Hand-over after the visit to a maker of wafer process tools.

They need a wafer handling robot with its controller built in, to move 200 mm silicon wafers (0.725 mm thick, 53 g) between cassettes and process stations. It works in clean room air, round the clock. They will take 150 a year.

**Work**
- Rated payload is 2 kg at the wafer's centre, for setting-up plates.
- Wafer centres lie up to 650 mm from the robot's turning axis, over 300 degrees round it. Every station faces that axis.
- Wafer planes lie 740 to 1,040 mm above the deck. Cassette pitch is 6.35 mm.
- Drawn in, the robot must turn inside an 800 mm circle.
- A half turn with a wafer takes at most 1 s, and 300 mm of height at most 1 s.
- A taught place must repeat within 0.1 mm.

**Fit**
- The body stays within 300 x 280 mm in plan, without plugs. Total mass is at most 42 kg, for two people to lift.
- The deck is closed and flat. With the turning axis as origin, it has four M8 threads at x = -125 and -56, y = ±110, and 8 mm dowels at (-100, 110) and (-100, -70).
- Supply is 230 V single phase, 500 W continuous, through a lead with an IEC C13 connector.
- The tool's leads end in 25-way and 9-way D-subs, a 36-way mini D and an RJ45. Vacuum and vent are 4 mm tubes. All connect on one side, and no cable may show elsewhere.

**Safety and cleanliness**
- The emergency stop has two channels, with automatic and teach modes. In a stop the wafer stays held and nothing sinks.
- Air from inside the body must not rise towards the wafers.

This is a premium product: precision and uptime come before price, but the price still counts. The maker is a precision machine shop. The run won't pay for moulds or dies, and one fitter builds each robot.

## Design

**What the stations ask of the arm**

The arm carries 20 N at 650 mm or more, yet it must turn inside a radius of 400 mm. The first choice is how to reach out.

A single radial slide that fits the circle ends at 400 mm, so its blade must hang out another 250 mm. Sag grows with the cube of the free length: against a 105 mm blade of the same section that is 13 times as much. A folding arm keeps the blade short.

I take two equal links of 300 mm and put the wafer's centre 152 mm beyond the wrist. The elbow stops 20 degrees short of straight, so reach is 600 x cos 10° + 152 = 743 mm. Folded, the elbow's outer edge sweeps 354.5 mm.

**Keeping the blade on its line**

A wrist motor would add a drive, a reducer and more cable at the end of the arm. Every station faces the axis, so a belt can do the work. A 30-tooth pulley stands still with the first link and a 60-tooth pulley turns the hand. The hand turns back by half the elbow's angle, and the controller turns the shoulder back by the same half. The price is that the blade can't be aimed at a station that faces elsewhere.

**A lift that fits below the lowest wafer**

The lowest station leaves about 600 mm for the fixed body. Between base plate and top plate there are 561 mm. A motor in line under the ball screw takes 150 mm plus its 30 mm shaft, which leaves 381 mm. The travel with overrun (340 mm) and the nut (57 mm) need 397 mm before any bearing. So the motor stands beside the screw, shaft down, and a 1:1 toothed belt joins them through a notch at the spine's foot.

About 14 kg moves, payload included, and weighs 137 N. The axis is rated at 400 N and peaks at 1,100 N.
- Speed: 425 mm/s on a 10 mm lead is 2,550 rpm.
- Torque: 400 N x 10 mm / (2π x 0.9) = 0.71 N m, against the motor's 1.27 N m.
- Belt: the peak of 1.95 N m on a 14.3 mm pitch radius pulls 136 N, against 250 N allowed.

This screw can be driven backwards by the load, so the motor has a holding brake.

The carriage runs on two size 20 rails with two blocks each. At full reach the weight puts about 40 N m on it, and the screw's peak push, 76 mm to one side and about 58 mm in front of the rails, another 84 and 64 N m. Over blocks 80 mm apart that is about 1.2 kN a block if all of it adds up, against a rating of 17.8 kN. The rails are chosen for stiffness.

**Torque at shoulder and elbow**

Both joints turn about vertical axes, so gravity asks for no torque. Repeatability rules out geared backlash, so each joint has a hollow 50:1 strain wave unit whose own crossed roller bearing carries the next link. A frameless motor sits below it.

Stretched out with 2 kg, the arm has about 1.7 kg m² at the shoulder. The rated 16 N m gives 9.4 rad/s², or 7 m/s² at the payload. The motor gives 0.5 N m x 50 x 0.7 = 17.5 N m. About the elbow, forearm and load count as some 0.39 kg m², because the hand turns only half as fast, so the rated 5.4 N m gives 14 rad/s²; that motor gives 0.25 N m x 50 x 0.7 = 8.8 N m.

The elbow could be driven by belt from the column. Its 18 N m peak on the largest pulley that fits the elbow's end of the first link (50 mm radius) pulls 360 N, where a 9 mm belt of 3 mm pitch may carry 180 N. I put the drive at the elbow, in a pot that hangs 38 mm below the link. At its lowest the pot dips below the top cover's level, but it passes outside the body: its inner edge is at 245 mm, the foot's corner at 230 mm.

Neither arm joint has a brake. In a stop the drives short the windings.

**Stops for more than a turn**

The shoulder turns 420 degrees, because a full radial stroke uses 80 of them and 340 remain for stations. A fixed stop can't allow more than a turn. A loose polyurethane arc can: the link sweeps it round until it meets a lug. The elbow has a similar arc. By estimate they take 15 J and 7.6 J, still to be tested.

**Blade, pad and cassette**

Between wafers there are 6.35 - 0.725 = 5.6 mm. A 3 mm blade with a 1 mm pad leaves 1.6 mm in all. Under 20 N the coated stainless blade sags about 0.6 mm. Aluminium of the same size would sag about 1.7 mm, and a height taught with a 2 kg plate would then miss the 0.8 mm of air on either side.

The pad's 22 mm recess at 0.08 N/mm² holds with 30 N. At a friction of 0.3, 2 kg slips at (30 + 20) x 0.3 / 2 = 7.5 m/s². Top shoulder speed at full reach asks 4.19² x 0.743 = 13 m/s². A wafer is safe at any speed, because it slips only at 30 x 0.3 / 0.053 = 170 m/s²; the 2 kg load needs a slower programme. So the controller holds every load to 3 m/s² in all, which needs a friction of only 2 x 3 / (30 + 20) = 0.12, until the programme names a wafer and so frees full speed. Whether a stop on shorted windings stays below 7.5 m/s² has to be tested.

Vacuum passes through the wrist's fixed spindle, past a lip seal. The blade is levelled by three set screws and aimed in arc slots once the belt is tight.

**Material and process at 150 a year**

Moulds and dies are out. Frame, carriage and links are milled from 6061, with pocket corners of 6.5 mm radius for the cutter. Column, housings and hubs are turned, so that their fits share one axis. The body's covers are laser-cut 1.5 mm 5052 sheet, bent where needed. Rails, screw, reducers, motors, encoders, belts, drives and supplies are bought.

**Cables and air inside the column**

Five lines run through an energy chain of 48 mm radius to the carriage. The shoulder's two end there in plugs. The elbow's two and the vacuum tube lie in the column as a coil of three turns. The shoulder's swing changes that by about 0.6 turn each way, so the coil's radius moves between about 20 and 30 mm in a bore of 42.5 mm radius.

The column sinks through a 0.6 mm gap and displaces 3.6 l/s at top speed. A fan draws more than twice that and blows it out through the foot's edge, because the deck is closed.

**Building and service**

Rails go on the spine, then the electronics wall, the carriage with its column, and the screw. The ball nut is tightened with the carriage at the top and the screw's pedestal with it at the bottom, which lines the screw up with the rails. Covers follow, then first link, forearm and hand. A door in the end wall reaches boards, drives, battery, filter and belt jack. The first link's lid is split, so its longer half slides out from under the forearm.

**Check against the brief**

- Reach 650 mm: met, 743 mm.
- Stations over 300 degrees: met, 340.
- Wafer planes 740 to 1,040 mm: met, 726 to 1,056 mm.
- 800 mm circle: met, 709 mm.
- Plan 300 x 280 mm: met, 256 x 246 mm over screw heads and switch levers.
- Mass 42 kg: met by estimate, 37 kg.
- Payload 2 kg: carried by the blade, whose root sees 20 N x 105 mm / 47 mm³ = 45 N/mm² against a yield of 205, but not at full speed, which the brief asks only with a wafer; the pad limits it to about 7.5 m/s², so it runs at 3 m/s² or less. The tilting moment on the reducers' bearings has yet to be held against their maker's ratings.
- Half turn in 1 s: 0.9 s by calculation with the arm drawn in (180/240 s plus a ramp of 0.16 s, which asks about 10 N m at 0.4 kg m²); to be tested.
- 300 mm of lift in 1 s: 0.8 s at 5 m/s²; to be tested.
- Repeatability 0.1 mm: to be tested under one load, but missed from plate to wafer. The encoders read the motor side and don't see the reducers wind up. A height taught with a 2 kg plate would come back some 0.6 mm too high with a wafer, so the controller takes off the sag, which is measured on each robot at several reaches with the plate on and off. Whether that leaves less than 0.1 mm at every reach is to be tested, and until then the need stays missed.
- Cassette pitch: a level blade passes, but with only 0.8 mm above and below. What the cassette's slot tolerance and the wafers' bow leave of that has to be worked out, and levelling to it is to be tested.
- 500 W: not shown yet. 8 A at 48 V and 1.2 A at 24 V make 413 W, or 470 W if the supplies reach 88 % efficiency. The ball screw's brake isn't counted yet and has to make do with the other 30 W. The supplies' losses have to be measured with all axes at their ratings; if the sum passes 500 W, the controller must limit the axes' mean power. Short peaks are higher.
- Deck holes, connectors, tubes and hidden cables: met. The foot has four 9 mm holes, a dowel hole and a dowel slot at the places given. The C14 inlet, four sockets and two 4 mm unions share one panel, and the robot's own cables all run inside.
- Stop: two relays cut the drives and the lift's brake supply. A mode switch puts the guard's switch into both channels in automatic mode, and the pendant's enabling switch in teach mode. The 24 V supply stays on, so the wafer stays held. Met in the circuit while the belt holds, to be tested; missed when it tears. The brake holds the screw through the lift's belt, so a torn belt would let the column sink onto its buffers. Before release the ball screw itself must get a brake that also closes when the belt tears. Holding alone asks 137 N x 10 mm / 2π = 0.22 N m; what it takes to catch a falling column has to be worked out. So has its place, because only 9.8 mm are free under the screw's pulley and 1 mm over its upper end, and so has the way it notices the tear, because the lift's encoder sits on the motor. The model doesn't have this brake yet.
- Air and particles: to be tested, also for wear of the blade's coating.
- Round-the-clock life: to be tested, above all the coil and the wrist seal.
- Price: not costed. Bought pieces and the hours of shop and fitter have to be added up before release.

design.py (build123d, millimetres) builds the pieces and their assembly, and ends with product, the parts list, where each made piece names the folder of its shop programs. Its other words: bodies: what moves as one, the first standing still; joins: how the copies of a body hold; joints: a tree, each at 0 in the pose drawn; stops: copies that meet at the end of a range; couples: gears, screws, belts and cables; followers: pushed along until they touch; cables: drawn only; order: each copy with the way it comes from, and how far; show: about six seconds of the product at work; stands: false if it is held, hung or bolted down; mounted: what a wall, door or bench holds; pushed: stays until it is moved on; carries: the load of its use; yearly: how many are made in a year; spec: the ratings, loads, sizes and flows of such a product; drives: what moves each axis; tools: tool points with their payload; unit: two parts of one bought reducer or screw. Part 1 of 4:

FILE: design.py
"""Atmospheric wafer transfer robot with built-in controller: lift, shoulder, elbow and a belt-coupled wrist."""
import math
from dataclasses import dataclass
from functools import cache

from build123d import *


# ---------------------------------------------------------------- fasteners
PITCH = {2: 0.4, 3: 0.5, 4: 0.7, 5: 0.8, 6: 1, 8: 1.25, 10: 1.5}
CLEAR = {2: 2.4, 3: 3.4, 4: 4.5, 5: 5.5, 6: 6.6, 8: 9}
HEAD = {2: 3.8, 3: 5.5, 4: 7, 5: 8.5, 6: 10}  # ISO 4762
COUNTERBORE = {3: 6, 4: 8, 5: 10, 6: 11}
KEY = {2: 1.5, 3: 2.5, 4: 3, 5: 4, 6: 5, 10: 8}
SINK = 2.24  # ISO 10642 head over thread diameter
CLINCH = {3: (4.2, 6.3, 1.5), 4: (5.4, 7.9, 2)}  # shank, body, height
DOWEL, DOWEL_L = 4, 16
ARM_DOWEL, ARM_DOWEL_L, BLADE_DOWEL_L = 3, 8, 12
STOP_PIN, STOP_PIN_L = 8, 30  # ISO 8734, hardened
DOWEL_TIGHT, DOWEL_SLIP, STOP_PIN_TIGHT = DOWEL - 0.03, DOWEL + 0.03, STOP_PIN - 0.03  # reamed
ARM_DOWEL_TIGHT, ARM_DOWEL_SLIP = ARM_DOWEL - 0.03, ARM_DOWEL + 0.02  # reamed
FIT, MILLED_FIT = 0.04, 0.15  # comes off a turned spigot; off a milled one
PRESS, SHAFT_PRESS, RIB = 0.015, 0.012, 0.2  # interference of a bearing in its bore and on its shaft; of the ribs on a plastic shank
LEAD_IN = 0.5

# ---------------------------------------------------------------- axes
LINK = 300  # both links, axis to axis
UPPER_ANGLE, FORE_ANGLE = -63, 88
HAND_ANGLE = (UPPER_ANGLE + FORE_ANGLE) / 2
LIFT_STROKE, OVERTRAVEL = (-40, 290), 5  # the buffers touch so far beyond the working stroke
LIFT_RANGE = (LIFT_STROKE[0] - OVERTRAVEL, LIFT_STROKE[1] + OVERTRAVEL)
SHOULDER_MID, SHOULDER_SWING = -45, 210  # a radial stroke takes 80 degrees of it, which leaves 340 for the stations
ELBOW_SWING = 160  # each way from folded
RATIO = 50

# ---------------------------------------------------------------- body; plan sizes count from the column's axis
LEFT, STEP, SEAM, RIGHT, HALF = -195, -78, -37, 40, 100
FOOT_T, FOOT_END, FOOT_HALF, FOOT_R = 15, -13, 123, 15
BASE_T, TOP_T = 10, 12
DECK = FOOT_T + BASE_T
BOX_TOP, FRAME_TOP = 567, 598
CEILING = FRAME_TOP - TOP_T
SHEET, BEND_R, SEAM_GAP = 1.5, 2, 0.6
INSIDE = HALF - SHEET
SKIRT, COVER_FOOT = 7, FOOT_T + 0.3  # lower edges of the covers
BULGE_X, BULGE_HALF, BULGE_FLANGE, BULGE_LOW, BULGE_SLANT = 58, 42, 72, 70, 60
SLOT_HALF = 42  # the column passes the tower cover here
SPINE_BACK, SPINE_T, SPINE_HALF = STEP + SHEET, 15, 98
SPINE_MID, SPINE_FACE = SPINE_BACK + SPINE_T / 2, SPINE_BACK + SPINE_T
BULK_Y, BULK_T, BULK_LEFT, BULK_TOP = 14, 8, -192, 552
BULK_MID = (BULK_LEFT + SPINE_BACK) / 2
BULK_WINDOWS, BULK_WINDOW = (163, 458), (96, 22)
POST_W, POST_T = 20, 8
POST_Y = INSIDE - POST_T / 2
COLUMN_D, RING_BORE, RING_NECK, RING_FLANGE, RING_T, RING_H = 104, 105.2, 110, 112.4, 2, 5.5
EAR_Y = 110
ANCHORS = [(x, s * EAR_Y) for x in (-125, -56) for s in (-1, 1)]  # M8 to the tool's frame, at 20 N m; each stands between two jack screws
ANCHOR_SEATS, ANCHOR_SEAT = ANCHORS[2:], (15, 2)  # spot faces
LOCATING_HOLE, LOCATING_SLOT, LOCATOR, LOCATOR_LAND, LOCATOR_RELIEF, LOCATOR_PLAY = (-100, EAR_Y), (-100, -70), 8.02, 2, 10, 3  # short lands let the foot tilt on the frame's two 8 mm dowels
LEVELLERS = [(-149, -EAR_Y), (-37, -EAR_Y), (-149, EAR_Y), (-24, EAR_Y)]  # round the centre of mass
SUPPORTS = [(-74, s * EAR_Y) for s in (-1, 1)]  # run down after levelling, so that the anchors pull against screws on both sides
FOOT_SCREWS = [(-180, 0), (-170, -87), (-100, -30), (-100, 0), (-45, -40), (-45, 30)]
SPINE_SCREWS = [(SPINE_MID, y) for y in (-91, -44, -15, 12, 38, 92)]
SPINE_DOWELS = [(SPINE_MID, y) for y in (-30, 25)]
TOP_SCREWS = [(SPINE_MID, y) for y in (-74, -10, 10, 74)]
TOP_DOWELS = [(SPINE_MID, y) for y in (-50, 50)]
BULK_FEET = [(x, BULK_Y + BULK_T / 2) for x in (-180, -140, -100)]
BULK_EDGE = [(BULK_Y + BULK_T / 2, z) for z in (70, 195, 345, 430, 520)]
POST_ENDS = [(SEAM, s * POST_Y) for s in (-1, 1)]
SEAM_OFFSET, SEAM_HEIGHTS = 4, (30, 413, 535)
COVER_LOW, COVER_HIGH = ([(y, z) for y in (-90, 90)] for z in (DECK - BASE_T / 2, FRAME_TOP - TOP_T / 2))
BOX_LOW = [(y, DECK - BASE_T / 2) for y in (-84, 84)]
DOOR_HALF, DOOR_Z, HATCH_HALF, HATCH_Z = 94, (38, 545), 81, (48, 535)  # service door in the left wall
DOOR_SCREWS = [(s * 88, z) for s in (-1, 1) for z in (100, 240, 380, 520)]
LID_FLANGE = 16
LID_SCREWS = [(y, BOX_TOP - 10.5) for y in (-70, 0, 70)]
STEP_SCREWS = [(y, 578) for y in (-40, 40)]
BULGE_SCREWS = [(s * 64, z) for s in (-1, 1) for z in (90, 250, 410, 570)]
TOP_COVER_SCREWS = [(x, s * y) for x, y in ((-65, 88), (-1, 93)) for s in (-1, 1)]
VENTS, VENT = [(-135, 490 + 9 * k) for k in range(6)], (70, 4)  # air inlet in the rear wall
FAN_AT, FAN, FAN_H, FAN_BORE, FAN_PITCH = (-151, -57.5), 80, 38, 76, 71.5  # draws over twice the 3.6 l/s that the sinking column displaces
TRAY_T, FILTER_T = 4, 10  # on the fan's intake
GRILLE, GRILLE_AT = (60, 8, 11, 5), (FAN_AT[0], -52)  # slot length, width, pitch, count
EXHAUST, EXHAUST_Y = (76, 66), -45  # the air leaves through the foot's left edge, so that a flat deck can't shut it; 45 of foot stay for the front anchor

# ---------------------------------------------------------------- lift
RAIL_Y, RAIL_LOW, RAIL_L, RAIL_W, RAIL_H, RAIL_PITCH, RAIL_END, RAIL_SEAT = 65, 52, 530, 20, 17.5, 60, 25, 1.5  # size 20 profile rail
RAIL_X = SPINE_FACE - RAIL_SEAT
RAIL_SCREWS = [(s * RAIL_Y, RAIL_LOW + RAIL_END + RAIL_PITCH * k) for s in (-1, 1) for k in range(9)]
BLOCK_H, BLOCK_W, BLOCK_L, BLOCK_HOLES, BLOCK_HEIGHTS = 30, 44, 77.5, (36, 32), (153, 233)
BLOCK_SCREWS = [(s * RAIL_Y + j * BLOCK_HOLES[1] / 2, z + i * BLOCK_HOLES[0] / 2) for s in (-1, 1) for z in BLOCK_HEIGHTS for i in (-1, 1) for j in (-1, 1)]
BUFFER_D, BUFFER_H, TOP_BUFFER_H = 20, 30, 15  # the lower pair takes a free fall's 30 J in 11 mm, the upper pair full speed and peak force in 6
TABLE_TOP, TABLE_T, TABLE_R, TABLE_BOSS, TABLE_BOSS_H, TABLE_WINDOW = CEILING - TOP_BUFFER_H - LIFT_RANGE[1], 15, 53, 86, 2, (34, 46)
TABLE_UNDER = TABLE_TOP - TABLE_T
PLATE_X, PLATE_T, PLATE_HALF, PLATE_LOW = RAIL_X + BLOCK_H, 15, 88, 127
PLATE_MID, PLATE_FACE = PLATE_X + PLATE_T / 2, PLATE_X + PLATE_T
DATUM_Y, DATUM_W, DATUM_H = RAIL_Y - BLOCK_W / 2, 6, 3  # one rail's blocks lie against this rib, which squares the column to the rails
GUSSET_Y, GUSSET_T, GUSSET_OUT, GUSSET_H, GUSSET_TIP, GUSSET_NOSE = 31, 10, 48, 113, 34, 16  # the tips stay above the pedestal when the lower buffers are squeezed
TABLE_SCREWS = [(PLATE_MID, y) for y in (-65, -14, 14, 65)]
TABLE_DOWELS = [(PLATE_MID, y) for y in (-27, 27)]
GUSSET_TOP, GUSSET_BACK = (16, 36), (35, 85)  # from the gusset's corner
GUSSET_SCREWS = [(PLATE_FACE + x, s * GUSSET_Y) for s in (-1, 1) for x in GUSSET_TOP]
GUSSET_BOLTS = [(s * GUSSET_Y, TABLE_UNDER - z) for s in (-1, 1) for z in GUSSET_BACK]
LOW_BUFFERS, TOP_BUFFERS = ([(PLATE_MID, s * y) for s in (-1, 1)] for y in (14, 77))
BUFFER_POST_H, POST_THREAD, FLAG_THREAD = PLATE_LOW + LIFT_RANGE[0] - BUFFER_H - DECK, (6, 12), (4, 10)
SCREW_AT, SCREW_D, SCREW_LEAD, SCREW_L = (7, 76), 16, 10, 495
SCREW_LOW = CEILING - SCREW_L  # shoulder at the fixed bearings
JOURNAL, JOURNAL_L, JOURNAL_THREAD, DRIVE_END, DRIVE_END_L = 12, 36, 14, 10, 15
NUT_D, NUT_L, NUT_FLANGE, NUT_FLANGE_T, NUT_FLATS, NUT_PCD = 28, 57, 48, 10, 40, 38
BEARINGS = {"7001": (12, 28, 8, 17.1), "6000": (10, 26, 8, 15.1), "6801": (12, 21, 5, 14.9), "6803": (17, 26, 5, 19.9)}  # bore, outside, width, inner ring
PEDESTAL_W, PEDESTAL_Y, PEDESTAL_LEG, PEDESTAL_HEAD = 42, (-48, 21), 28, 20  # about the screw
PEDESTAL_FEET = [(x, y) for x in (-11, 11) for y in (-41, -27)]
CAP_D, CAP_T, CAP_PCD, CAP_GAP, SPACER_L, SCREW_NUT = 42, 5, 35, 0.1, 7, (19, 8)  # the gap lets the cap clamp the outer rings


@dataclass(frozen=True)
class Belt:
    """A GT tooth form. back and land: from the pitch line; root and tip: half widths; play: at each flank of a pulley's groove."""
    pitch: float
    back: float
    land: float
    tooth: float
    root: float
    tip: float
    play: float


GT3, GT5, BELT_W = Belt(3, 0.8, 0.38, 1.15, 0.95, 0.5, 0.01), Belt(5, 1.3, 0.57, 1.9, 1.6, 0.85, 0.05), 9  # they may carry 180 and 250 N; the wrist's asks 166, the lift's 136
FIXED_TEETH, WRIST_TEETH, WRIST_BELT_TEETH, LIFT_TEETH, LIFT_BELT_TEETH = 30, 60, 246, 18, 71
PULLEY_FACE, PULLEY_RIM, PULLEY_FLANGE, PULLEY_HUB, PULLEY_HUB_L, SHAFT_FLAT = 10.3, 1.2, 32, 22, 7.5, 0.5
PULLEY_TOP = SCREW_LOW - JOURNAL_L
LIFT_BELT_Z = PULLEY_TOP - PULLEY_HUB_L - PULLEY_RIM - PULLEY_FACE / 2
LIFT_CENTRES, MOTOR_Y = (LIFT_BELT_TEETH - LIFT_TEETH) * GT5.pitch / 2, 61
LIFT_BELT_ANGLE = math.degrees(math.asin((SCREW_AT[1] - MOTOR_Y) / LIFT_CENTRES))
MOTOR_AT = (SCREW_AT[0] - LIFT_CENTRES * math.cos(math.radians(LIFT_BELT_ANGLE)), MOTOR_Y)
MOTOR, MOTOR_L, MOTOR_FLANGE_T, MOTOR_PILOT, MOTOR_PCD, MOTOR_SHAFT, MOTOR_SHAFT_L = 60, 150, 6, 50, 70, 14, 30  # 60 mm servo flange
BRIDGE, BRIDGE_TUNNEL, BRIDGE_EAR, BRIDGE_SLOT = (62, 72, 41), (46, 29), (14, 12), 4  # the belt passes upright under both pulleys
BRIDGE_FEET = [(x, y) for x in (-37.5, 37.5) for y in (-29.5, 29.5)]
BELT_JACK, BELT_JACK_GAP, BELT_JACK_Z = (10, 30, 40), 17, 33.5  # its screw draws the bridge along its slots
BELT_JACK_AT = (MOTOR_AT[0] - BRIDGE[0] / 2 - BELT_JACK_GAP - BELT_JACK[0] / 2, MOTOR_Y)
BELT_JACK_FEET = [(0, y) for y in (-9, 9)]
BELT_NOTCH, CABLE_NOTCH, NOTCH_H = (48, 85), (-85, -57), 25
SENSOR_Y, FLAG_Z, FLAG_D, FLAG_L, SENSOR_GAP = -33, 200, 12, 22, 0.8  # the gap is set by the switch's thread; it sees stainless steel at 1.1
LIMIT_BEYOND = FLAG_D / 2 + 1  # the flag's edge trips a limit switch 1 mm past the stroke, 4 mm before the buffers
SENSORS = [(SENSOR_Y, FLAG_Z + q) for q in (LIFT_STROKE[0] - LIMIT_BEYOND, 0, LIFT_STROKE[1] + LIMIT_BEYOND)]
LOOP_Y, MAST_X, MAST, CLAMP, CLAMP_WAY, CLAMP_BITE, CLAMP_PITCH = -71, 31, (8, 35, 285), (34, 14, 8), 20, 0.3, 26
MAST_FEET = [(MAST_X, LOOP_Y + y) for y in (-10, 10)]
CLAMP_HEIGHTS, NOTCH_Z = (130, 298), 38
LANES = [(7.3, 5), (3, 3), (-0.8, 4), (-4.6, 3), (-7.9, 3)]  # four cables and the vacuum tube side by side: place in the clamps and the chain, diameter
CLAMP_GROOVES = [(0, CLAMP_WAY, 3 - CLAMP_BITE), *[(x, d + 0.2, d - CLAMP_BITE) for x, d in LANES if d > 3]]  # place, width, depth: each jacket is squeezed alike
CHAIN, CHAIN_WAY, CHAIN_R, CHAIN_PITCH, CHAIN_LINKS, CHAIN_X = (27, 15), 20, 48, 20, 17, 1  # the energy chain hangs as a U; its radius is 9.6 times the thickest cable
BRACKET_L, BRACKET_FLOOR, BRACKET_HOLES = 26, 2.5, (8, 20)
GUSSET_FACE, GUSSET_CLAMPS = GUSSET_Y - GUSSET_T / 2, (190, 238)  # one clamp holds all lines at the chain's moving end, the other the foot of the coil
CHAIN_MOVING = (GUSSET_FACE - CHAIN[1] / 2, TABLE_UNDER - GUSSET_H)  # y and z where the links end
CHAIN_FIXED = (CHAIN_MOVING[0] - 2 * CHAIN_R, 279)  # the chain follows the carriage through the buffers' stroke at both ends
CHAIN_BEND_Z = (CHAIN_MOVING[1] + CHAIN_FIXED[1] + math.pi * CHAIN_R - CHAIN_LINKS * CHAIN_PITCH) / 2
GUIDE = (30, 8, 290)
GUIDE_AT, GUIDE_FEET = (CHAIN_X, CHAIN_FIXED[0] - (CHAIN[1] + GUIDE[1]) / 2), [(x, 0) for x in (-9, 9)]
MOTOR_PLUG_AT, ENCODER_PLUG_AT = (0, 257), (8, 250)  # upper ends of the shoulder's plugs: one on the carriage plate, one on the free gusset, with room for fingers round each
COIL_R, COIL_PITCH, COIL_TURNS, COIL_LOW = 24, 40, 3, 335  # the arm's lines lie coiled in the column, and take the shoulder's turn by winding up
HARNESS_X, DROP_X, LOOM_X, FLOOR_RUN, BEND = -116, -103, -108, 7, 3.1

# ---------------------------------------------------------------- column and arm
COLUMN_TOP, TUBE_L, TUBE_BORE, TUBE_PCD = 666, 280, 85, 95
TUBE_ANGLES = (20, 90, 160, 200, 270, 340)
SPIGOT_D, SPIGOT_L, HEAD_ROOM, HEAD_POCKET = 95, 20, 85, 86
JOINT_Z = TABLE_TOP + TUBE_L
JOINT_ANGLES = [22.5 + 45 * k for k in range(8)]
UPPER_Z, UPPER_H, UPPER_R, ELBOW_R = 667, 42, 45, 54.5
FORE_Z, FORE_H, FORE_R, WRIST_R = 711, 36, 52, 35
LID_T, BOSS_R, POCKET_R = 3, 5, 6.5
UPPER_WALL, UPPER_FLOOR, UPPER_PAD, FORE_WALL, FORE_FLOOR, FORE_PAD = 4, 4, 14.5, 3.5, 3, 11
UPPER_PAD_END, FORE_PAD_END = 66, 70
LINK_GAP = FORE_Z - UPPER_Z - UPPER_H
UPPER_STATIONS, FORE_STATIONS = (20, 120, 220), (50, 140, 230)  # lid screws
LID_SPLIT = LINK - 32  # the upper lid slides out from under the forearm, and the elbow lid stays
PILOT_H, PILOT_FIT, OUTPUT_PIN_DEPTH = 2.5, 0.02, 3.5  # the reducers' outputs enter the links so far, and a dowel clocks each
ELBOW_OUT = 6  # output face above the forearm's underside
POT_BAND, POT_DEPTH, POT_BOTTOM, POT_WALL, POT_GAP = 11, 38, 86, 2.5, 0.2
# The elbow's stop is a pin that sweeps a loose polyurethane arc against the end of its track in the forearm, 3.5 degrees past the working range.
# The arc takes the loaded forearm's 7.6 J with a fifth of its length, and the reducer sees under 30 N m
ELBOW_PIN_R, STOP_PIN_OUT, PIN_GROOVE_H, ELBOW_ARC, ELBOW_TRACK = 44.5, 9.5, 5, 120, 225
# The shoulder's stop is a loose polyurethane arc that the link sweeps round against a lug; it takes the loaded arm's 15 J with a quarter of its length
STOP_R, STOP_TRACK, STOP_ARC_H, STOP_RING_T, STOP_LUG_H, STOP_RING_SINK, STOP_RING_GAP = 37.5, 330, 12, 5, 5, 3.2, 0.2
STOP_ARC_W, STOP_TRACK_W = 8, 10  # both arcs have room to swell in their tracks as they are squeezed
STOP_ARC = STOP_TRACK - SHOULDER_SWING
ENCODER_T, ENCODER_GAP, LINER_FLANGE_T, HOUSING_FLOOR, HOUSING_PILOT_H = 1.5, 0.8, 3, 6.7, 4


@dataclass(frozen=True)
class Drive:
    """A turning joint: hollow strain wave unit, frameless motor and encoder. Heights count from the reducer's flange seat."""
    size: int
    flange: float
    pcd: float
    screws: int
    body: float
    depth: float
    out_z: float
    length: float
    bore: float
    shaft: float
    out_d: float
    out_pcd: float
    in_d: float
    in_pcd: float
    stator: float
    stack: float
    winding: float
    gap_d: float
    rotor_bore: float
    rim: float
    hub_l: float
    hub_screw: int
    deck: float
    housing: float
    housing_flange: float
    housing_flange_t: float
    housing_pcd: float
    liner: float
    liner_bore: float
    liner_flange: float

    in_z = property(lambda d: d.out_z + 1 - d.length)
    rotor_top = property(lambda d: d.in_z - 1)
    stack_low = property(lambda d: d.rotor_top - 2 - d.stack)
    hub_low = property(lambda d: d.in_z - d.hub_l)
    floor = property(lambda d: d.hub_low - 2 * ENCODER_T - ENCODER_GAP)
    under = property(lambda d: d.floor - HOUSING_FLOOR)
    liner_pcd = property(lambda d: d.liner_flange - 8)
    reader_pcd = property(lambda d: d.stator - 8)
    dowel = property(lambda d: [polar(d.out_pcd / 2, 180 / d.screws)])


REDUCER_FLANGE_T = 7
SHOULDER = Drive(size=17, flange=84, pcd=74, screws=12, body=64, depth=28.5, out_z=20, length=56.5, bore=19, shaft=24, out_d=54, out_pcd=40, in_d=32, in_pcd=25.5,
                 stator=60, stack=10, winding=4.5, gap_d=43, rotor_bore=33, rim=1.8, hub_l=19.5, hub_screw=25,
                 deck=20, housing=70, housing_flange=84, housing_flange_t=8, housing_pcd=75, liner=17, liner_bore=14, liner_flange=35)
ELBOW = Drive(size=14, flange=74, pcd=64, screws=8, body=54, depth=26, out_z=19, length=52.5, bore=14, shaft=18, out_d=45, out_pcd=34, in_d=27, in_pcd=20.5,
              stator=50, stack=8, winding=4, gap_d=35, rotor_bore=26, rim=1.6, hub_l=15.5, hub_screw=20,
              deck=18, housing=64, housing_flange=80, housing_flange_t=5, housing_pcd=72, liner=12, liner_bore=8, liner_flange=32)
SHOULDER_SEAT = UPPER_Z + PILOT_H - SHOULDER.out_z
ELBOW_SEAT = FORE_Z + ELBOW_OUT - ELBOW.out_z
POT_FLOOR = UPPER_Z - POT_DEPTH + POT_WALL - ELBOW_SEAT  # from the elbow's seat
POT_PCD, TUBE_PORT, TUBE_LOW = 56, POT_FLOOR + 5, POT_FLOOR + 2.8
BUNDLE_PITCH = 4.5  # of the three leads in the shoulder's bore
PLUG_X, PLUG, PLUG_LATCH, PLUG_LANES = 145, (28, 9, 7), 1.5, (0, 24)  # the elbow's leads part in the upper link; a plug is 11.4 over its corners, and passes the cable tube beside the other lines
ARM_CLAMP_X, ARM_LANES = 56, {0: LANES[2], 1: LANES[1], -1: LANES[3]}  # a clamp in the upper link holds the head of the coil: motor lead, encoder lead, tube
CLIP_X, CLIP, CLIP_BAND, CLIP_REACH, CLIP_GAP, CLIP_BOSS = 205, (3, 10), 1.2, 9.5, 0.2, 22  # a P-clip, bore and width, holds the tube in the forearm
POST_MOUTH, POST_STEP, POST_TURN, POST_FLAT_L = 9, -12, 60, 11  # two flats clock the fixed pulley
HOUSING_SINK, FLOOR_LEAD_R = 7, 23
MOTOR_LEAD, ENCODER_LEAD, TUBE_LEAD, LEAD_HOLE, LEAD_BUSH_L = 180, 155, 205, 5.5, 6  # where cables and vacuum tube pass the housings

# ---------------------------------------------------------------- wrist and hand; heights count from the forearm's underside
POST_BEARING_Z, POST_LIP, FIXED_PULLEY_Z = 7.5, 1.5, 14.5  # the bearing's seat is bored with the pilot, from below
WRIST_BELT_Z = FIXED_PULLEY_Z + PULLEY_RIM + PULLEY_FACE / 2
KEY_HOLE, KEY_HOLE_ANGLE = 6, -91  # a key reaches the fixed pulley's set screws through the forearm's wall
POST_TOP = FIXED_PULLEY_Z + 2 * PULLEY_RIM + PULLEY_FACE
IDLER_X, ECCENTRIC, IDLER_FOOT, IDLER_BOSS = 100, 5, 24, 16  # a half turn takes up 2.6 mm of belt
SPINDLE_D, SPINDLE_TOP, SPINDLE_PCD, SPINDLE_PILOT, PORT_Z = 35, 11, 26, 10, 7
WRIST_BEARINGS, NOSE_D, NOSE_LOW, NOSE_TOP, NOSE_BORE, NOSE_ROOM = (13, 26), 7, 36.5, 41.5, 4, 9
WRIST_PRELOAD = 0.06  # the spacer is so much shorter than the hub's shoulder, ground to suit each pair of bearings; the lock nut draws the inner rings onto it
SEAL, SEAL_BITE, NOSE_CONE, NOSE_RELIEF = (NOSE_D, 11, 2), 0.15, (0.5, 1.4), (6.4, 0.9)  # the lip seal stands in the wrist plate, and slides down a 20 degree cone onto the hard, ground nose
HUB_D, HUB_SEAT, HUB_STEP, PULLEY_PCD, WRIST_FLANGE, TOOL_PCD, TILT_PCD = 48, 32, 26, 41, (50, 60), 35.3, 42
HAND_Z, HAND_D, HAND_T = FORE_H + 1, 66, 9
SKIRT_D, SKIRT_H, HUB_DOWEL, HUB_DOWEL_OUT = 54, 2.5, (19, 100), 3  # the wrist plate's pilot dips into the lid; radius and angle of the dowel, which lets it on one way only
HEADING, HEADING_SEAT, TILT_ANGLES = 10, (7.4, 4), (70, 180, 290)  # the plate turns so many degrees in its slots, against 6 for a belt tooth: the blade is set on its line once the belt is tight
WASHER = (3.2, 7, 0.5)  # ISO 7089
HOLDER_X, HOLDER_W, HOLDER_T, CLAMP_T, CLAMP_BEVEL = (16, 47), 40, 5, 3, 2  # it leaves the seven screws free that level and aim the blade
BLADE_Z, BLADE_T, BLADE_W, BLADE_TIP = HAND_Z + HAND_T + HOLDER_T, 3, 36, 15
WAFER_X, PAD_D, PAD_H, PAD_RECESS = 152, 28, 1, 0.4  # blade and pad pass between wafers at the 6.35 pitch of a 200 mm cassette
DUCT_X, DUCT_D, DUCT_Z, GROOVE, STRIP = 24, 2.5, 5.3, (4, 1.5), (9, 0.3)  # vacuum passage
CLAMP_REAR, CLAMP_FRONT = [(25, y) for y in (-12, 12)], [(41, y) for y in (-12, 12)]
BLADE_DOWELS, BLADE_DOWEL_OUT = [(20.5, 7.5), (28.5, -7.5)], 2.8  # through plate, holder and blade, which fits one way up only

# ---------------------------------------------------------------- panel and electronics
PANEL_X, PANEL_Z, WINDOW_X, WINDOW_Z = (-190, -120), (192, 509), (-186.5, -122.5), (201, 500.5)
PANEL_SCREWS = [(x, z) for x in (-182, -130) for z in (196, 505)]
PANEL_FACE = -HALF - SHEET
LAMP_X, LAMP_TOP, LAMP_PITCH, LAMP_COUNT, LAMP_D = -181.5, 497, 10, 17, 3
LAMPS = [(LAMP_X, LAMP_TOP - LAMP_PITCH * k) for k in range(LAMP_COUNT)]
SOCKET_X = -130.5
SOCKETS = {"Signal socket": (473, 47.04, 39, 41.3), "Pendant socket": (418, 39.8, 31, 32.3), "Stop socket": (338.5, 24.99, 17, 19.3)}  # height, screw spacing, nose, rear shell: D-sub 25, mini D 36, D-sub 9
SHELL_W, SHELL_ROOM = 10.7, (0.7, 1.2)  # IEC 60807-3: the cut-outs are 11.4 x 42.5 and 11.4 x 20.5
JACK_POST = (4.75, 5, 8)  # across flats, height, stud
JACK_Z, JACK = 375, (14, 16)
ROW = [(-179 + 15 * k, 254) for k in range(4)]  # mode switch, brake release, two fittings
SWITCH_HOLE, FITTING_HOLE = 6.2, 8.2
INLET_AT, INLET, INLET_BODY, INLET_PITCH = (-157, 221), (58, 29), (42, 26), 50
LABEL_AT, LABEL = (-93, 253.5), (44, 40, 0.5)
BOARD_T, STANDOFF, BLIND_THREAD = 1.6, 10, 4
LAMP_BOARD, LAMP_BOARD_AT, LAMP_BOARD_HOLES = (26, 186), (-172.5, 407), [(8.5, y) for y in (-87, 0, 87)]
CONTROL_BOARD, CONTROL_AT, CONTROL_HOLES = (72, 140), (-58, 385), [(x, y) for x in (-31, 31) for y in (-65, 0, 65)]
STOP_BOARD, STOP_AT, STOP_HOLES = (100, 72), (BULK_MID, 512), [(x, y) for x in (-45, 45) for y in (-31, 31)]
SUPPLIES = {48: ((218, 105, 63.5), (150, 50), 4, 332), 24: ((99, 82, 30), (74, 62), 3, 95)}  # case, hole pitches, thread, height
AMP, AMP_PITCH, AMP_HEIGHTS = (104, 76, 28), 94, (222, 307, 392)
SHUNT, SHUNT_PITCH, SHUNT_Z = (94, 41, 35), 84, 512  # in the draught of the vents
VALVE_AT, VALVE, VALVE_PITCH = (-70, 262), (44, 30, 14), 34
BATTERY_AT, BATTERY, BATTERY_PITCH = (-72, 510), (20, 56, 18), 64  # keeps the encoders' turn count
EARTH_AT, BOND_AT, PANEL_EARTH, DOOR_EARTH, LOCK_WASHER = (-183, 130), (-184, 70), (-150, 290), (-60, 125), (4.3, 8, 0.5)  # masked from paint
TOOTHED = {3: (6, 0.4), 4: (8, 0.5)}  # captive washers, which earth each cover through its screws
CONTROL_PLUGS = {"24 V": (4, -63), "low limit": (-8, -63), "home": (-20, -63), "fan": (14, -63), "valve": (24, -49), "lamps": (-2, -28), "host": (4, -10),
                 "pendant": (14, 33), "signals": (12, 50), "bus": (-29, 42), "high limit": (-20, 63), "stop": (-6, 63)}  # on the board
STOP_PLUGS = {"brake": (-39, -21), "drives": (-26, -21), "switches": (-12.5, -30), "loop": (2, -21), "pendant": (16.5, -30), "control": (31, -21)}
LAMP_PLUG = (-4, -89)
AMP_PLUGS, AMP_PLUG = (44, 20), (28, 10, 6)  # pitches, size


# ================================================================ places and features
LOW = (Align.CENTER, Align.CENTER, Align.MIN)
HIGH = (Align.CENTER, Align.CENTER, Align.MAX)
CENTRE = [(0, 0)]


def top(z, points):
    return [Pos(x, y, z) for x, y in points]


def under(z, points):
    return [Pos(x, y, z) * Rot(180, 0, 0) for x, y in points]


def east(x, points):
    return [Pos(x, y, z) * Rot(0, 90, 0) for y, z in points]


def west(x, points):
    return [Pos(x, y, z) * Rot(0, -90, 0) for y, z in points]


def south(y, points):
    return [Pos(x, y, z) * Rot(90, 0, 0) for x, z in points]


def north(y, points):
    return [Pos(x, y, z) * Rot(-90, 0, 0) for x, z in points]


def radial(r, z, angles):
    return [Rot(0, 0, a) * Pos(r, 0, z) * Rot(0, 90, 0) for a in angles]


def polar(r, angle):
    return r * math.cos(math.radians(angle)), r * math.sin(math.radians(angle))


def circle_of(pcd, count, start=0):
    return [polar(pcd / 2, start + 360 * k / count) for k in range(count)]


def grid(a, b):
    return [(i * a / 2, j * b / 2) for i in (-1, 1) for j in (-1, 1)]


def about(centre, points):
    return [(centre[0] + a, centre[1] + b) for a, b in points]


def within(frame, places):
    return [frame * p for p in places]


def drill(places, d, depth):
    with Locations(*places):
        Cylinder(d / 2, depth, align=HIGH, mode=Mode.SUBTRACT)


def tap(places, d, depth):
    """A blind thread, its core drilled three pitches deeper."""
    drill(places, d, depth)
    drill(places, d - PITCH[d], depth + 3 * PITCH[d])


def counterbore(places, d, depth, sink):
    drill(places, CLEAR[d], depth)
    drill(places, COUNTERBORE[d], sink)


def flare(places, d, mouth):
    """A 90 degree cone from diameter mouth at the face down to d."""
    with Locations(*places):
        Cone(d / 2, mouth / 2, (mouth - d) / 2, align=HIGH, mode=Mode.SUBTRACT)


def countersink(places, d, depth):
    drill(places, CLEAR[d], depth)
    flare(places, CLEAR[d], SINK * d)


def seat(places, d, depth):
    drill(places, d, depth)
    flare(places, d, d + 2 * LEAD_IN)


def block(x, y, z, mode=Mode.ADD):
    with Locations((sum(x) / 2, sum(y) / 2, sum(z) / 2)):
        Box(abs(x[1] - x[0]), abs(y[1] - y[0]), abs(z[1] - z[0]), mode=mode)


def disc(d, z0, z1, at=CENTRE, mode=Mode.ADD):
    with Locations(*top(z0, at)):
        Cylinder(d / 2, z1 - z0, align=LOW, mode=mode)


def corners(profile):
    """The points of a half section (r, z); a third number chamfers that corner."""
    points = []
    for k, (r, z, *size) in enumerate(profile):
        for other in (profile[k - 1], profile[(k + 1) % len(profile)]) if size else ():
            share = size[0] / math.dist((r, z), other[:2])
            points.append((r + (other[0] - r) * share, z + (other[1] - z) * share))
        if not size:
            points.append((r, z))
    return points


def half_section(profile):
    with BuildSketch(Plane.XZ) as section:
        with BuildLine():
            Polyline(*corners(profile), close=True)
        make_face()
    return section.sketch


def sheet_section(plane, middle):
    """The section of a bent sheet from the corners of its middle line."""
    with BuildSketch(plane) as section:
        with BuildLine():
            FilletPolyline(*middle, radius=BEND_R + SHEET / 2)
        trace(line_width=SHEET)
    return section.sketch


def link_outline(r0, r1):
    """Two round ends, LINK apart, and the tangents between them."""
    lean = math.degrees(math.acos((r0 - r1) / LINK))
    (x0, y0), (x1, y1) = polar(r0, lean), polar(r1, lean)
    with BuildSketch() as outline:
        with BuildLine():
            ThreePointArc((x0, y0), (-r0, 0), (x0, -y0))
            Line((x0, -y0), (LINK + x1, -y1))
            ThreePointArc((LINK + x1, -y1), (LINK + r1, 0), (LINK + x1, y1))
            Line((LINK + x1, y1), (x0, y0))
        make_face()
    return outline.sketch


def beyond(pocket, x):
    """The part of a link's pocket that lies past x, with the cutter's corners."""
    with BuildSketch() as deep:
        add(pocket)
        with Locations((x, 0)):
            Rectangle(LINK, LINK, align=(Align.MAX, Align.CENTER), mode=Mode.SUBTRACT)
        fillet(deep.vertices().group_by(Axis.X)[0], POCKET_R)
    return deep.sketch


def arc_slot(z, r, middle, span, width):
    """span: between the centres of its round ends."""
    with BuildSketch(Plane.XY.offset(z)) as slot:
        with BuildLine(mode=Mode.PRIVATE) as track:
            CenterArc((0, 0), r, middle - span / 2, span)
        SlotArc(track.edge(), width)
    return slot.sketch


def flank_points(r0, r1, stations, inset):
    return [(x, s * (r0 + (r1 - r0) * x / LINK - inset)) for x in stations for s in (-1, 1)]


def pitch_radius(belt, teeth):
    return teeth * belt.pitch / (2 * math.pi)


def belt_runs(wheels):
    """Spans and wraps of a belt's pitch line, anticlockwise round wheels (x, y, r); a negative r is an idler on its back."""
    ways = [math.atan2(b[1] - a[1], b[0] - a[0]) + math.asin((a[2] - b[2]) / math.dist(a[:2], b[:2])) for a, b in zip(wheels, wheels[1:] + wheels[:1])]
    runs = []
    for k, (x, y, r) in enumerate(wheels):
        after = wheels[(k + 1) % len(wheels)]
        wrap = (ways[k] - ways[k - 1]) * math.copysign(1, r) % (2 * math.pi)
        runs.append((x, y, r, ways[k - 1], wrap * abs(r), math.sqrt(math.dist((x, y), after[:2]) ** 2 - (r - after[2]) ** 2)))
    return runs


def belt_point(runs, s, out):
    """The point that lies s along the pitch line and out beyond it."""
    for x, y, r, way, wrap, span in runs:
        if s <= wrap + span + 1e-6:
            way, on = way + min(s, wrap) / r, max(s - wrap, 0)
            return x + (r + out) * math.sin(way) + on * math.cos(way), y - (r + out) * math.cos(way) + on * math.sin(way)
        s -= wrap + span


def tooth_phase(belt, wheels, k):
    """Where a groove of wheel k must point to take the belt's teeth."""
    runs = belt_runs(wheels)
    before = sum(run[4] + run[5] for run in runs[:k])
    return math.degrees(runs[k][3] + (belt.pitch / 2 - before) % belt.pitch / runs[k][2]) - 90


def wrist_wheels():
    """The idler stands where it takes up the belt's whole length."""
    low, high = 0, FORE_R / 2
    for _ in range(40):
        y = (low + high) / 2
        wheels = [(0, 0, pitch_radius(GT3, FIXED_TEETH)), (LINK, 0, pitch_radius(GT3, WRIST_TEETH)), (IDLER_X, y, -BEARINGS["6803"][1] / 2 - GT3.back)]
        low, high = (y, high) if sum(run[4] + run[5] for run in belt_runs(wheels)) > WRIST_BELT_TEETH * GT3.pitch else (low, y)
    return wheels


LIFT_WHEELS = [(x, 0, pitch_radius(GT5, LIFT_TEETH)) for x in (0, LIFT_CENTRES)]
WRIST_WHEELS = wrist_wheels()
IDLER_AT = WRIST_WHEELS[2][:2]
IDLER_SCREW = [(IDLER_AT[0] + ECCENTRIC, IDLER_AT[1])]
ARM_CLAMP_SCREWS, CLIP_SCREW = [(ARM_CLAMP_X, s * CLAMP_PITCH / 2) for s in (-1, 1)], [(CLIP_X, -CLIP_REACH)]
UPPER_BOSSES = [*flank_points(UPPER_R, ELBOW_R, UPPER_STATIONS, 6), (6 - UPPER_R, 0)]
ELBOW_LID_SCREWS = about((LINK, 0), [polar(ELBOW_R - 7, a) for a in (-120, -60, 60, 120)])
FORE_LID_SCREWS = [*flank_points(FORE_R, WRIST_R, FORE_STATIONS, 5.5), (5.5 - FORE_R, 0)]
ELBOW_PIN, WRIST_DOWEL = [(LINK + ELBOW_PIN_R, 0)], [polar(*HUB_DOWEL)]
TILT_SCREWS = [polar(TILT_PCD / 2, a) for a in TILT_ANGLES]
TUBE_SCREWS = [polar(TUBE_PCD / 2, a) for a in TUBE_ANGLES]
NUT_SCREWS = about(SCREW_AT, circle_of(NUT_PCD, 4, 45))
FAN_SCREWS = about(FAN_AT, grid(FAN_PITCH, FAN_PITCH))
AMP_SCREWS = [(BULK_MID + s * AMP_PITCH / 2, z) for z in AMP_HEIGHTS for s in (-1, 1)]
SHUNT_SCREWS = [(BULK_MID + s * SHUNT_PITCH / 2, SHUNT_Z) for s in (-1, 1)]
SUPPLY_SCREWS = {volts: about((BULK_MID, z), grid(*reversed(holes))) for volts, (_, holes, _, z) in SUPPLIES.items()}
VALVE_SCREWS = about(VALVE_AT, [(-VALVE_PITCH / 2, 0), (VALVE_PITCH / 2, 0)])
INLET_SCREWS = about(INLET_AT, [(-INLET_PITCH / 2, 0), (INLET_PITCH / 2, 0)])
SOCKET_STUDS = [(SOCKET_X, z + s * pitch / 2) for z, pitch, *_ in SOCKETS.values() for s in (-1, 1)]
BATTERY_SCREWS = about(BATTERY_AT, [(0, s * BATTERY_PITCH / 2) for s in (-1, 1)])


def clamp_screws(middle, heights):
    return [(middle + s * CLAMP_PITCH / 2, z) for z in heights for s in (-1, 1)]


def bracket_screws(end):
    return [(CHAIN_X, end[1] + z) for z in BRACKET_HOLES]


def seam_screws(side):
    return [(SEAM + side * SEAM_OFFSET, z) for z in SEAM_HEIGHTS]


# ================================================================ frame
def make_foot_plate():
    with BuildPart() as foot:
        with BuildSketch() as plan:
            with Locations(((LEFT + FOOT_END) / 2, 0)):
                Rectangle(FOOT_END - LEFT, 2 * FOOT_HALF)
            fillet(plan.vertices().group_by(Axis.X)[-1], FOOT_R)
            fillet(plan.vertices().group_by(Axis.X)[0], 2)
            with Locations((FAN_AT[0] + EXHAUST[0] / 2, EXHAUST_Y)):
                RectangleRounded(2 * EXHAUST[0], EXHAUST[1], POCKET_R, align=(Align.MAX, Align.CENTER), mode=Mode.SUBTRACT)
        extrude(amount=FOOT_T)
        drill(top(FOOT_T, ANCHORS), CLEAR[8], FOOT_T)
        drill(top(FOOT_T, ANCHOR_SEATS), *ANCHOR_SEAT)
        for width, depth in ((LOCATOR, FOOT_T), (LOCATOR_RELIEF, FOOT_T - LOCATOR_LAND)):
            drill(top(FOOT_T, [LOCATING_HOLE]), width, depth)
            with BuildSketch(Plane.XY.offset(FOOT_T)), Locations(LOCATING_SLOT):
                SlotCenterToCenter(LOCATOR_PLAY, width, rotation=90)
            extrude(amount=-depth, mode=Mode.SUBTRACT)
        drill(top(FOOT_T, LEVELLERS + SUPPORTS), 10, FOOT_T)
        counterbore(under(0, FOOT_SCREWS), 6, FOOT_T, 8)
    return foot.part


def make_base_plate():
    with BuildPart() as base:
        with BuildSketch():
            with Locations(((LEFT + RIGHT) / 2, 0)):
                RectangleRounded(RIGHT - LEFT - 2 * SHEET, 2 * INSIDE - 0.4, 3)
            with Locations(GRILLE_AT), GridLocations(1, GRILLE[2], 1, GRILLE[3]):
                SlotOverall(*GRILLE[:2], mode=Mode.SUBTRACT)
        extrude(amount=BASE_T)
        drill(top(BASE_T, FOOT_SCREWS), 6, BASE_T)
        drill(top(BASE_T, about(MOTOR_AT, BRIDGE_FEET)), 5, BASE_T)
        drill(top(BASE_T, FAN_SCREWS), 4, BASE_T)
        drill(top(BASE_T, SPINE_DOWELS), DOWEL_TIGHT, BASE_T)
        counterbore(under(0, SPINE_SCREWS + about(SCREW_AT, PEDESTAL_FEET) + LOW_BUFFERS), 6, BASE_T, 6.2)
        counterbore(under(0, BULK_FEET + MAST_FEET + about(GUIDE_AT, GUIDE_FEET) + about(BELT_JACK_AT, BELT_JACK_FEET)), 4, BASE_T, 4.5)
        counterbore(under(0, POST_ENDS), 3, BASE_T, 4)
        tap(within(Pos(0, 0, -FOOT_T), west(LEFT + SHEET, BOX_LOW) + east(RIGHT - SHEET, COVER_LOW)), 3, 7)
    return base.part


def make_spine():
    """Stands on the deck, with the rails' seats toward the column."""
    height = CEILING - DECK
    with BuildPart() as spine:
        with BuildSketch(Plane.YZ.offset(SPINE_BACK)) as plate:
            with Locations((0, height / 2)):
                Rectangle(2 * SPINE_HALF, height)
            for a, b in (BELT_NOTCH, CABLE_NOTCH):
                with Locations(((a + b) / 2, 0)):
                    RectangleRounded(b - a, 2 * NOTCH_H, POCKET_R, mode=Mode.SUBTRACT)
        extrude(amount=SPINE_T)
        for s in (-1, 1):  # each rail lies against the inner shoulder
            block((RAIL_X, SPINE_FACE), (s * (RAIL_Y - RAIL_W / 2), s * SPINE_HALF), (0, height), Mode.SUBTRACT)
        here = Pos(0, 0, -DECK)
        drill(within(here, east(RAIL_X, RAIL_SCREWS)), 5, SPINE_T)
        drill(within(here, east(SPINE_FACE, SENSORS)), 8, SPINE_T)
        counterbore(within(here, east(SPINE_FACE, BULK_EDGE)), 4, SPINE_T, 6)
        tap(within(here, west(SPINE_BACK, about(CONTROL_AT, CONTROL_HOLES) + VALVE_SCREWS + BATTERY_SCREWS + STEP_SCREWS)), 3, 7.5)
        tap(under(0, SPINE_SCREWS) + top(height, TOP_SCREWS), 6, 14)
        drill(under(0, SPINE_DOWELS) + top(height, TOP_DOWELS), DOWEL_SLIP, 9)
    return spine.part


def make_bulkhead():
    """Braces the spine, and carries and cools the supplies and drives."""
    with BuildPart() as wall:
        with BuildSketch(Plane.XZ.offset(-BULK_Y)):
            with Locations((BULK_MID, (BULK_TOP - DECK) / 2)):
                Rectangle(SPINE_BACK - BULK_LEFT, BULK_TOP - DECK)
            with Locations(*[(BULK_MID, z - DECK) for z in BULK_WINDOWS]):
                RectangleRounded(*BULK_WINDOW, POCKET_R, mode=Mode.SUBTRACT)
        extrude(amount=-BULK_T)
        here = Pos(0, 0, -DECK)
        countersink(within(here, south(BULK_Y, SUPPLY_SCREWS[48])), 4, BULK_T)
        countersink(within(here, north(BULK_Y + BULK_T, SUPPLY_SCREWS[24])), 3, BULK_T)
        drill(within(here, south(BULK_Y, [*AMP_SCREWS, *SHUNT_SCREWS, EARTH_AT, BOND_AT])), 4, BULK_T)
        drill(within(here, south(BULK_Y, about(STOP_AT, STOP_HOLES))), 3, BULK_T)
        tap(within(here, east(SPINE_BACK, BULK_EDGE)) + under(0, BULK_FEET), 4, 12)
    return wall.part


def make_top_plate():
    with BuildPart() as plate:
        with BuildSketch():
            with Locations(((SPINE_BACK + RIGHT - SHEET) / 2, 0)):
                RectangleRounded(RIGHT - SHEET - SPINE_BACK, 2 * INSIDE - 0.4, 3)
            Circle(RING_BORE / 2 + 1, mode=Mode.SUBTRACT)
            with Locations((RIGHT, 0)):
                Rectangle(RIGHT / 2, 2 * SLOT_HALF - 4, mode=Mode.SUBTRACT)
        extrude(amount=TOP_T)
        drill(top(TOP_T, CENTRE), RING_FLANGE + 0.4, RING_T)
        drill(top(TOP_T, [SCREW_AT]), BEARINGS["6000"][1], TOP_T)
        flare(top(TOP_T, [SCREW_AT]), BEARINGS["6000"][1], BEARINGS["6000"][1] + 2 * LEAD_IN)
        counterbore(top(TOP_T, TOP_SCREWS), 6, TOP_T, 7)
        counterbore(top(TOP_T, POST_ENDS), 3, TOP_T, 6)
        drill(top(TOP_T, TOP_DOWELS), DOWEL_TIGHT, TOP_T)
        drill(top(TOP_T, TOP_BUFFERS), 6, TOP_T)
        drill(top(TOP_T, TOP_COVER_SCREWS), 4, TOP_T)
        tap(east(RIGHT - SHEET, [(y, z - CEILING) for y, z in COVER_HIGH]), 3, 7)
    return plate.part


def make_seam_post():
    with BuildPart() as post:
        Box(POST_W, POST_T, CEILING - DECK, align=LOW)
        drill(south(-POST_T / 2, [(x - SEAM, z - DECK) for side in (-1, 1) for x, z in seam_screws(side)]), 3, POST_T)
        tap(under(0, CENTRE) + top(CEILING - DECK, CENTRE), 3, 7.5)
    return post.part


def make_cable_mast():
    with BuildPart() as mast:
        Box(*MAST, align=LOW)
        drill(west(-MAST[0] / 2, [(y - LOOP_Y, z - DECK) for y, z in clamp_screws(LOOP_Y, CLAMP_HEIGHTS)]), 3, MAST[0])
        tap(under(0, [(0, y - LOOP_Y) for _, y in MAST_FEET]), 4, 12)
    return mast.part


def make_chain_guide():
    """Holds the energy chain's fixed end, and backs its standing leg."""
    with BuildPart() as guide:
        Box(*GUIDE, align=LOW)
        drill(north(GUIDE[1] / 2, [(x - CHAIN_X, z - DECK) for x, z in bracket_screws(CHAIN_FIXED)]), 3, GUIDE[1])
        tap(under(0, GUIDE_FEET), 4, 12)
    return guide.part


def make_cable_clamp():
    with BuildPart() as clamp:
        Box(*CLAMP, align=LOW)
        for x, width, depth in CLAMP_GROOVES:
            with Locations((x, 0)):
                Box(width, CLAMP[1], depth, align=LOW, mode=Mode.SUBTRACT)
        drill(top(CLAMP[2], [(s * CLAMP_PITCH / 2, 0) for s in (-1, 1)]), CLEAR[3], CLAMP[2])
    return clamp.part


# ================================================================ lift
def make_screw_pedestal():
    height, (_, outside, width, _) = SCREW_LOW - CAP_GAP - DECK, BEARINGS["7001"]
    with BuildPart() as pedestal:
        across = (-PEDESTAL_W / 2, PEDESTAL_W / 2)
        block(across, PEDESTAL_Y, (height - PEDESTAL_HEAD, height))
        block(across, (PEDESTAL_Y[0], PEDESTAL_Y[0] + PEDESTAL_LEG), (0, height))
        seat(top(height, CENTRE), outside, 2 * width - CAP_GAP)
        drill(top(height, CENTRE), outside - 4, PEDESTAL_HEAD)
        tap(top(height, circle_of(CAP_PCD, 4, 45)), 3, 8)
        tap(under(0, PEDESTAL_FEET), 6, 14)
    return pedestal.part


CAP_PROFILE = [(12, 0), (CAP_D / 2, 0, 0.3), (CAP_D / 2, CAP_T, 0.3), (12, CAP_T)]
SPACER_PROFILE = [(JOURNAL / 2 + 0.05, 0), (8.5, 0, 0.3), (8.5, SPACER_L, 0.3), (JOURNAL / 2 + 0.05, SPACER_L)]
BUFFER_POST_PROFILE = [(0, 0), (BUFFER_D / 2, 0, LEAD_IN), (BUFFER_D / 2, BUFFER_POST_H, LEAD_IN), (0, BUFFER_POST_H)]
FLAG_PROFILE = [(0, 0), (FLAG_D / 2, 0, 0.3), (FLAG_D / 2, FLAG_L, 0.3), (0, FLAG_L)]
RING_PROFILE = [(RING_BORE / 2, 0), (RING_FLANGE / 2, 0), (RING_FLANGE / 2, RING_T), (RING_NECK / 2, RING_T), (RING_NECK / 2, RING_H, LEAD_IN), (RING_BORE / 2, RING_H, LEAD_IN)]

def make_bearing_cap():
    with BuildPart() as cap:
        revolve(half_section(CAP_PROFILE), Axis.Z)
        drill(top(CAP_T, circle_of(CAP_PCD, 4, 45)), CLEAR[3], CAP_T)
    return cap.part


def make_screw_spacer():
    with BuildPart() as spacer:
        revolve(half_section(SPACER_PROFILE), Axis.Z)
    return spacer.part


def make_buffer_post():
    with BuildPart() as post:
        revolve(half_section(BUFFER_POST_PROFILE), Axis.Z)
        tap(under(0, CENTRE) + top(BUFFER_POST_H, CENTRE), *POST_THREAD)
    return post.part


def make_sensor_flag():
    with BuildPart() as flag:
        revolve(half_section(FLAG_PROFILE), Axis.Z)
        tap(under(0, CENTRE), *FLAG_THREAD)
    return flag.part


def make_gap_ring():
    with BuildPart() as ring:
        revolve(half_section(RING_PROFILE), Axis.Z)
    return ring.part


def make_motor_bridge():
    """The motor's pulley and the lift belt run in its tunnel."""
    with BuildPart() as bridge:
        with BuildSketch():
            RectangleRounded(BRIDGE[0] + 2 * BRIDGE_EAR[0], BRIDGE[1], 3)
            with Locations(*BRIDGE_FEET):
                SlotCenterToCenter(BRIDGE_SLOT, CLEAR[5], mode=Mode.SUBTRACT)
        extrude(amount=BRIDGE_EAR[1])
        Box(*BRIDGE, align=LOW)
        Box(2 * BRIDGE[0], *BRIDGE_TUNNEL, align=LOW, mode=Mode.SUBTRACT)
        seat(top(BRIDGE[2], CENTRE), MOTOR_PILOT, 4)
        drill(top(BRIDGE[2], CENTRE), PULLEY_FLANGE + 4, BRIDGE[2])
        tap(top(BRIDGE[2], circle_of(MOTOR_PCD, 4, 45)), 5, 7.2)
        drill(west(-BRIDGE[0] / 2, [(0, BELT_JACK_Z)]), 4, BRIDGE[0] / 2)
    return bridge.part


def make_belt_jack():
    with BuildPart() as jack:
        Box(*BELT_JACK, align=LOW)
        drill(west(-BELT_JACK[0] / 2, [(0, BELT_JACK_Z)]), CLEAR[4], BELT_JACK[0])
        tap(under(0, BELT_JACK_FEET), 4, 12)
    return jack.part


def make_carriage_plate():
    height = TABLE_UNDER - PLATE_LOW
    with BuildPart() as plate:
        block((PLATE_X, PLATE_FACE), (-PLATE_HALF, PLATE_HALF), (0, height))
        block((PLATE_X - DATUM_H, PLATE_X), (DATUM_Y - DATUM_W, DATUM_Y), (0, height))
        here = Pos(0, 0, -PLATE_LOW)
        counterbore(within(here, east(PLATE_FACE, BLOCK_SCREWS)), 5, PLATE_T, 8)
        counterbore(within(here, west(PLATE_X, GUSSET_BOLTS)), 5, PLATE_T, 6)
        counterbore(within(here, east(PLATE_FACE, [(SENSOR_Y, FLAG_Z)])), 4, PLATE_T, 6)
        tap(top(height, TABLE_SCREWS), 6, 14)
        drill(top(height, TABLE_DOWELS), DOWEL_SLIP, 9)
    return plate.part


def make_carriage_table():
    """Carries the column on a pilot. The ball screw enters through a slot, and its nut finds its own place under the table."""
    reach, back = SCREW_AT[0] + NUT_FLANGE / 2, SCREW_AT[1] + NUT_FLATS / 2
    with BuildPart() as table:
        with BuildSketch() as plan:
            Circle(TABLE_R)
            Polygon((PLATE_X, -PLATE_HALF), (PLATE_FACE, -PLATE_HALF), (PLATE_FACE, 0), (reach, 0), (reach, back), (PLATE_FACE, back), (PLATE_FACE + PLATE_HALF - back, PLATE_HALF), (PLATE_X, PLATE_HALF), align=None)
            offset(amount=POCKET_R)
            offset(amount=-POCKET_R)
            with Locations((reach, SCREW_AT[1])):
                SlotCenterToCenter(NUT_FLANGE, SCREW_D + 2, mode=Mode.SUBTRACT)
        extrude(amount=TABLE_T)
        disc(TABLE_BOSS - MILLED_FIT, TABLE_T, TABLE_T + TABLE_BOSS_H)
        high = TABLE_T + TABLE_BOSS_H
        with BuildSketch():
            RectangleRounded(*TABLE_WINDOW, POCKET_R)
        extrude(amount=high, mode=Mode.SUBTRACT)
        drill(top(TABLE_T, NUT_SCREWS), 5, TABLE_T)
        drill(top(TABLE_T, TUBE_SCREWS), CLEAR[5], TABLE_T)
        counterbore(top(high, TABLE_SCREWS), 6, high, 9)
        counterbore(top(high, GUSSET_SCREWS), 5, high, 9)
        drill(top(high, TABLE_DOWELS), DOWEL_TIGHT, high)
    return table.part


def make_gusset():
    with BuildPart() as gusset:
        with BuildSketch(Plane.XZ):
            Polygon((0, 0), (0, -GUSSET_H), (GUSSET_TIP, -GUSSET_H), (GUSSET_OUT, -GUSSET_NOSE), (GUSSET_OUT, 0), align=None)
        extrude(amount=GUSSET_T / 2, both=True)
        tap(top(0, [(x, 0) for x in GUSSET_TOP]) + west(0, [(0, -z) for z in GUSSET_BACK]), 5, 12.5)
        drill(south(-GUSSET_T / 2, about((-PLATE_FACE, -TABLE_UNDER), bracket_screws(CHAIN_MOVING) + clamp_screws(CHAIN_X, GUSSET_CLAMPS))), 3, GUSSET_T)
    return gusset.part


# ================================================================ column and turning joints
TUBE_PROFILE = [(TABLE_BOSS / 2, 0, LEAD_IN), (COLUMN_D / 2, 0, 0.3), (COLUMN_D / 2, TUBE_L, 0.3), (SPIGOT_D / 2, TUBE_L, LEAD_IN), (SPIGOT_D / 2, TUBE_L - SPIGOT_L - 1),
                (TUBE_BORE / 2, TUBE_L - SPIGOT_L - 1), (TUBE_BORE / 2, TABLE_BOSS_H + 2), (TABLE_BOSS / 2, TABLE_BOSS_H + 2)]
HEAD_LOW, HEAD_HIGH = JOINT_Z - SHOULDER_SEAT, COLUMN_TOP - SHOULDER_SEAT
HEAD_PROFILE = [(HEAD_ROOM / 2, HEAD_LOW - SPIGOT_L, LEAD_IN), ((SPIGOT_D - FIT) / 2, HEAD_LOW - SPIGOT_L, 1), ((SPIGOT_D - FIT) / 2, HEAD_LOW), (COLUMN_D / 2, HEAD_LOW, 0.3),
                (COLUMN_D / 2, HEAD_HIGH, LEAD_IN), (HEAD_POCKET / 2, HEAD_HIGH, LEAD_IN), (HEAD_POCKET / 2, 0), (SHOULDER.body / 2, 0, LEAD_IN),
                (SHOULDER.body / 2, -SHOULDER.deck), (SHOULDER.housing_flange / 2, -SHOULDER.deck), (SHOULDER.housing_flange / 2, -SHOULDER.deck - HOUSING_PILOT_H),
                (HEAD_ROOM / 2, -SHOULDER.deck - HOUSING_PILOT_H - LEAD_IN)]
JOINT_SUNK = 0.3  # the joint's screw heads lie under the column's skin, and pass the gap ring
STOP_FLOOR = REDUCER_FLANGE_T + STOP_RING_T


def make_column_tube():
    with BuildPart() as tube:
        revolve(half_section(TUBE_PROFILE), Axis.Z)
        tap(under(0, TUBE_SCREWS), 5, 12)
        joint = radial(COLUMN_D / 2 + 1, TUBE_L - SPIGOT_L / 2, JOINT_ANGLES)
        drill(joint, CLEAR[4], 7)
        flare(joint, CLEAR[4], SINK * 4 + 2 * (JOINT_SUNK + 1))
    return tube.part


def make_column_head():
    """The motor's housing is screwed to it from above, before the reducer goes in."""
    with BuildPart() as head:
        revolve(half_section(HEAD_PROFILE), Axis.Z)
        tap(top(0, circle_of(SHOULDER.pcd, SHOULDER.screws)), 3, 8.5)
        counterbore(top(0, circle_of(SHOULDER.housing_pcd, 4, 45)), 4, SHOULDER.deck, HOUSING_SINK)
        drill(radial(SPIGOT_D / 2, HEAD_LOW - SPIGOT_L / 2, JOINT_ANGLES), 4, 6)
    return head.part


def make_stop_ring():
    """Lies under the reducer's twelve flange screws; its lug stands between two of them."""
    inner, outer = SHOULDER.body + 2 * STOP_RING_GAP, HEAD_POCKET - 2 * STOP_RING_GAP
    with BuildPart() as ring:
        disc(outer, REDUCER_FLANGE_T, STOP_FLOOR + STOP_LUG_H)
        disc(inner, REDUCER_FLANGE_T, STOP_FLOOR + STOP_LUG_H, mode=Mode.SUBTRACT)
        extrude(arc_slot(STOP_FLOOR, STOP_R, SHOULDER_MID + 180, STOP_TRACK, STOP_TRACK_W + 2), amount=STOP_LUG_H, dir=(0, 0, 1), mode=Mode.SUBTRACT)
        counterbore(top(STOP_FLOOR, circle_of(SHOULDER.pcd, SHOULDER.screws)), 3, STOP_RING_T, STOP_RING_SINK)
    return ring.part
